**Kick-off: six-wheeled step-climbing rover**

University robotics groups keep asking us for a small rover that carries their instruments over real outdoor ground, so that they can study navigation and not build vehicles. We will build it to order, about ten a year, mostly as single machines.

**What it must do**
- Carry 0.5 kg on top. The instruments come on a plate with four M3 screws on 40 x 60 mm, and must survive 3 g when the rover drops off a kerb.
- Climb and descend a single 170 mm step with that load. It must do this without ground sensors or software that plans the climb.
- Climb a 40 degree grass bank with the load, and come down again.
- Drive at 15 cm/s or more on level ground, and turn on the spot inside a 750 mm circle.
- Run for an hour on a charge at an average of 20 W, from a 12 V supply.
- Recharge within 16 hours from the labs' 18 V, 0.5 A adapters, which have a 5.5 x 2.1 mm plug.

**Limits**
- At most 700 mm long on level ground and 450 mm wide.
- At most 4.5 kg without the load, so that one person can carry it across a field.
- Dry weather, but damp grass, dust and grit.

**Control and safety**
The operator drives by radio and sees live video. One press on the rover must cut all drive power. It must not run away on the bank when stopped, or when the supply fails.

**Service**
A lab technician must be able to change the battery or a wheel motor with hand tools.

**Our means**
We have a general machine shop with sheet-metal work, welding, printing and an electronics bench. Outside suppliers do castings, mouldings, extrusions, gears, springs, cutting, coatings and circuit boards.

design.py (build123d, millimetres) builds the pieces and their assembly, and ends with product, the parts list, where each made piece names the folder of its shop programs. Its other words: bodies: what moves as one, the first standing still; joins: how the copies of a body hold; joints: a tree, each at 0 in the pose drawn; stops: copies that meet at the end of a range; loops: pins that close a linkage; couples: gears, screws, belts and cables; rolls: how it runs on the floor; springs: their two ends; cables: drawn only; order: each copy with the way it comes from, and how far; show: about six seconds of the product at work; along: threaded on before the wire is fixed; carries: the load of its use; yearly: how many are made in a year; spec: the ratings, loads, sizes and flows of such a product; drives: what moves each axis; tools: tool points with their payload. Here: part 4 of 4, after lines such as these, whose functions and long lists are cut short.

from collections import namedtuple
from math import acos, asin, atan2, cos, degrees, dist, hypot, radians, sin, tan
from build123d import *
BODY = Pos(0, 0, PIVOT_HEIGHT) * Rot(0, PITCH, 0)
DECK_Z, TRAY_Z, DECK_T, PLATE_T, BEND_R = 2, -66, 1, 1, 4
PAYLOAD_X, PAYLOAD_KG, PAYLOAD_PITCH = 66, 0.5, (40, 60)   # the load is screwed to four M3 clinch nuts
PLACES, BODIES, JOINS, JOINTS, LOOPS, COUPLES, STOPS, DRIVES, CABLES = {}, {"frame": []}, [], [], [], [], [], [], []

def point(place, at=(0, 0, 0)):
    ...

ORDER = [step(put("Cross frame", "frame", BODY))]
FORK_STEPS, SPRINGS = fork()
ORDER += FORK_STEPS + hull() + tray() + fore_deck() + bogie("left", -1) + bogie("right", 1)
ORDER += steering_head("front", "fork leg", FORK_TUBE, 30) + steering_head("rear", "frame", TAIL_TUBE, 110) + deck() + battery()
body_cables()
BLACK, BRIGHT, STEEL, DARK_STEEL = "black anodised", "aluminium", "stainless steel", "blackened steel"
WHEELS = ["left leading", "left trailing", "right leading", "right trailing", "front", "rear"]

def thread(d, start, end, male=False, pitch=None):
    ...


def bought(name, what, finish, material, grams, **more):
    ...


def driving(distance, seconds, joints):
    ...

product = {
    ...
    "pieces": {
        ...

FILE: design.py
        # Screws and stub axles go in with medium thread locker, but for those of deck and hatch; link pins have lock nuts, the spring rod its jam nut.
        "Bright screw": {"bought": "ISO7380 M3x6", "finish": STEEL}, "Black screw": {"bought": "ISO7380 M3x6", "finish": DARK_STEEL},
        "Cap screw": {"bought": "ISO7380 M3x5", "finish": STEEL}, "Spindle screw": {"bought": "ISO10642 M3x8", "finish": DARK_STEEL},
        "Leg screw": {"bought": "ISO10642 M3x10", "finish": DARK_STEEL}, "Cover screw": {"bought": "ISO7380 M2.5x4", "finish": STEEL},
        "Camera screw": {"bought": "ISO7380 M2.5x8", "finish": DARK_STEEL},
        "Gearbox screw": {"bought": "ISO4762 M2x20"}, "Key screw": {"bought": "ISO7380 M3x6", "finish": STEEL}, "Tail screw": {"bought": "ISO7380 M3x8", "finish": STEEL},
        "Servo screw": {"bought": "ISO4762 M2.5x6", "finish": DARK_STEEL}, "Pinch screw": {"bought": "ISO4762 M3x12", "finish": STEEL},
        "Tower screw": {"bought": "ISO7380 M4x20", "finish": DARK_STEEL}, "Set screw": {"bought": "ISO4026 M3x4"},
        "Jam nut": {"bought": "ISO4035 M4", "finish": DARK_STEEL}, "Lock nut": {"bought": "ISO10511 M4"}, "Clinch nut": {"bought": "CLINCH M3"},
        "Pin washer": {"bought": "ISO7089 M4"}, "Link washer": {"bought": "ISO7089 M3", "finish": DARK_STEEL}, "Leg dowel": {"bought": "ISO2338 4x8"},
        "Bogie stop pin": {"bought": "ISO2338 4x26", "finish": DARK_STEEL}, "Steering stop pin": {"bought": "ISO2338 3x8"},
        **bought("Motor screw", "countersunk screw M3 x 8 with a 5.5 mm head, to ISO 14581", STEEL, "stainless steel 304", 0.4, threads=[thread(3, (0, 0, -1.7), (0, 0, -8), True)]),
    },
    "bodies": BODIES, "joins": JOINS, "joints": JOINTS, "loops": LOOPS, "couples": COUPLES, "stops": STOPS, "springs": SPRINGS, "drives": DRIVES,
    # Rails: FUSED 12 V from the NiMH pack, through the board's 8 A fuse.  VBAT 12 V, 0.8 A, from FUSED through a 2 A fuse and the main switch.
    #   VMOT 12 V, 6 A, from FUSED through a 10 A relay: six wheel drivers and the servo converter. A 15 V suppressor diode holds it under its capacitors' 25 V.
    #   COIL 12 V, 80 mA, from VBAT through the stop button's two break contacts in series: that relay, three brake relays and the drivers' wake-up line.
    #   The stop button, the main switch or a blown fuse drops them all. Each brake relay then takes two motors off their bridges and shorts them with its
    #   break contacts: the wheels brake, even if the main relay sticks, and can't charge VMOT. Loaded, on 40 degrees, the rover then creeps at 35 mm/s at most.
    #   6 V, 3 A, converter on VMOT: both servos.  5 V, 1 A, converter on VBAT: controller, six encoders, radio and camera.
    #   3.3 V, from a small regulator on the 5 V: tilt sensor.
    # Charging: an 18 V, 0.5 A adapter on the socket feeds a 0.2 A current source on the board, a tenth of the pack's capacity, which needs no cut-off: 14 hours.
    # Wheel motors: DRV8801 bridges U11 to U16, with one direction and one pulse input each; they brake between pulses in both directions.
    #   Their shunts limit the five spur gearmotors to 0.67 A (0.8 N m; rated 0.45 A) and the tail's planetary one to 0.9 A (1.5 N m; rated 0.62 A).
    #   Each reports its current to the controller, which allows more than the rated current for 10 s in a minute, and cuts a wheel whose encoder stands still for 2 s.
    #   Each has a six-core lead (motor pair, 5 V, ground, encoder A and B): flat from its latched plug at the encoder, through a tie on the yoke,
    #   to the in-line plug on its leg or steering cover; round from there to its socket.
    # Tilt sensor: before the nose dips 25 degrees or the rover leans 25 sideways, the controller allows only a return the way it came.
    # Servos (1.5 A peak each): three-core leads (6 V, ground, pulse from the controller) along fork and tail to the servo sockets.
    # Camera: three cores (5 V, ground, video) down the mast; the board passes the video on to the radio's five-core lead (with both serial lines).
    # Battery: a pair of 1 mm2 wires on a 10 A socket. Main switch, stop button and charging socket: three pairs of 0.25 mm2 on the panel socket.
    "cables": CABLES,
    "order": ORDER,
    "rolls": {"along": [-1, 0, 0], "wheels": [[f"{name} drive", f"Tyre-{k}"] for k, name in enumerate(WHEELS, 1)]},
    "tools": [{"on": "Deck-1", "at": point(BODY, (PAYLOAD_X, 0, DECK_Z + DECK_T)), "payload_kg": PAYLOAD_KG}],
    "carries": [{"on": ["Deck-1"], "newtons": 10 * PAYLOAD_KG}],
    "show": [driving(70, 1.3, {"fork": 60, "left bogie": -20, "right bogie": -20}),
             driving(150, 1.4, {"fork": 0, "left bogie": -70, "right bogie": -25}),
             driving(220, 1.3, {"fork": -30, "left bogie": -25, "right bogie": -70}),
             driving(270, 1, {"fork": 0, "left bogie": 0, "right bogie": 0, "front steering": 70, "rear steering": -28}),
             driving(330, 1.2, {"front steering": -50, "rear steering": 20})],
    "spec": {"grams": 3700, "volts": 12, "watts": 20, "run_hours": 1, "loads": [{"on": "Deck-1", "newtons": 3 * 10 * PAYLOAD_KG}]},      # the payload at 3 g, off a kerb
}
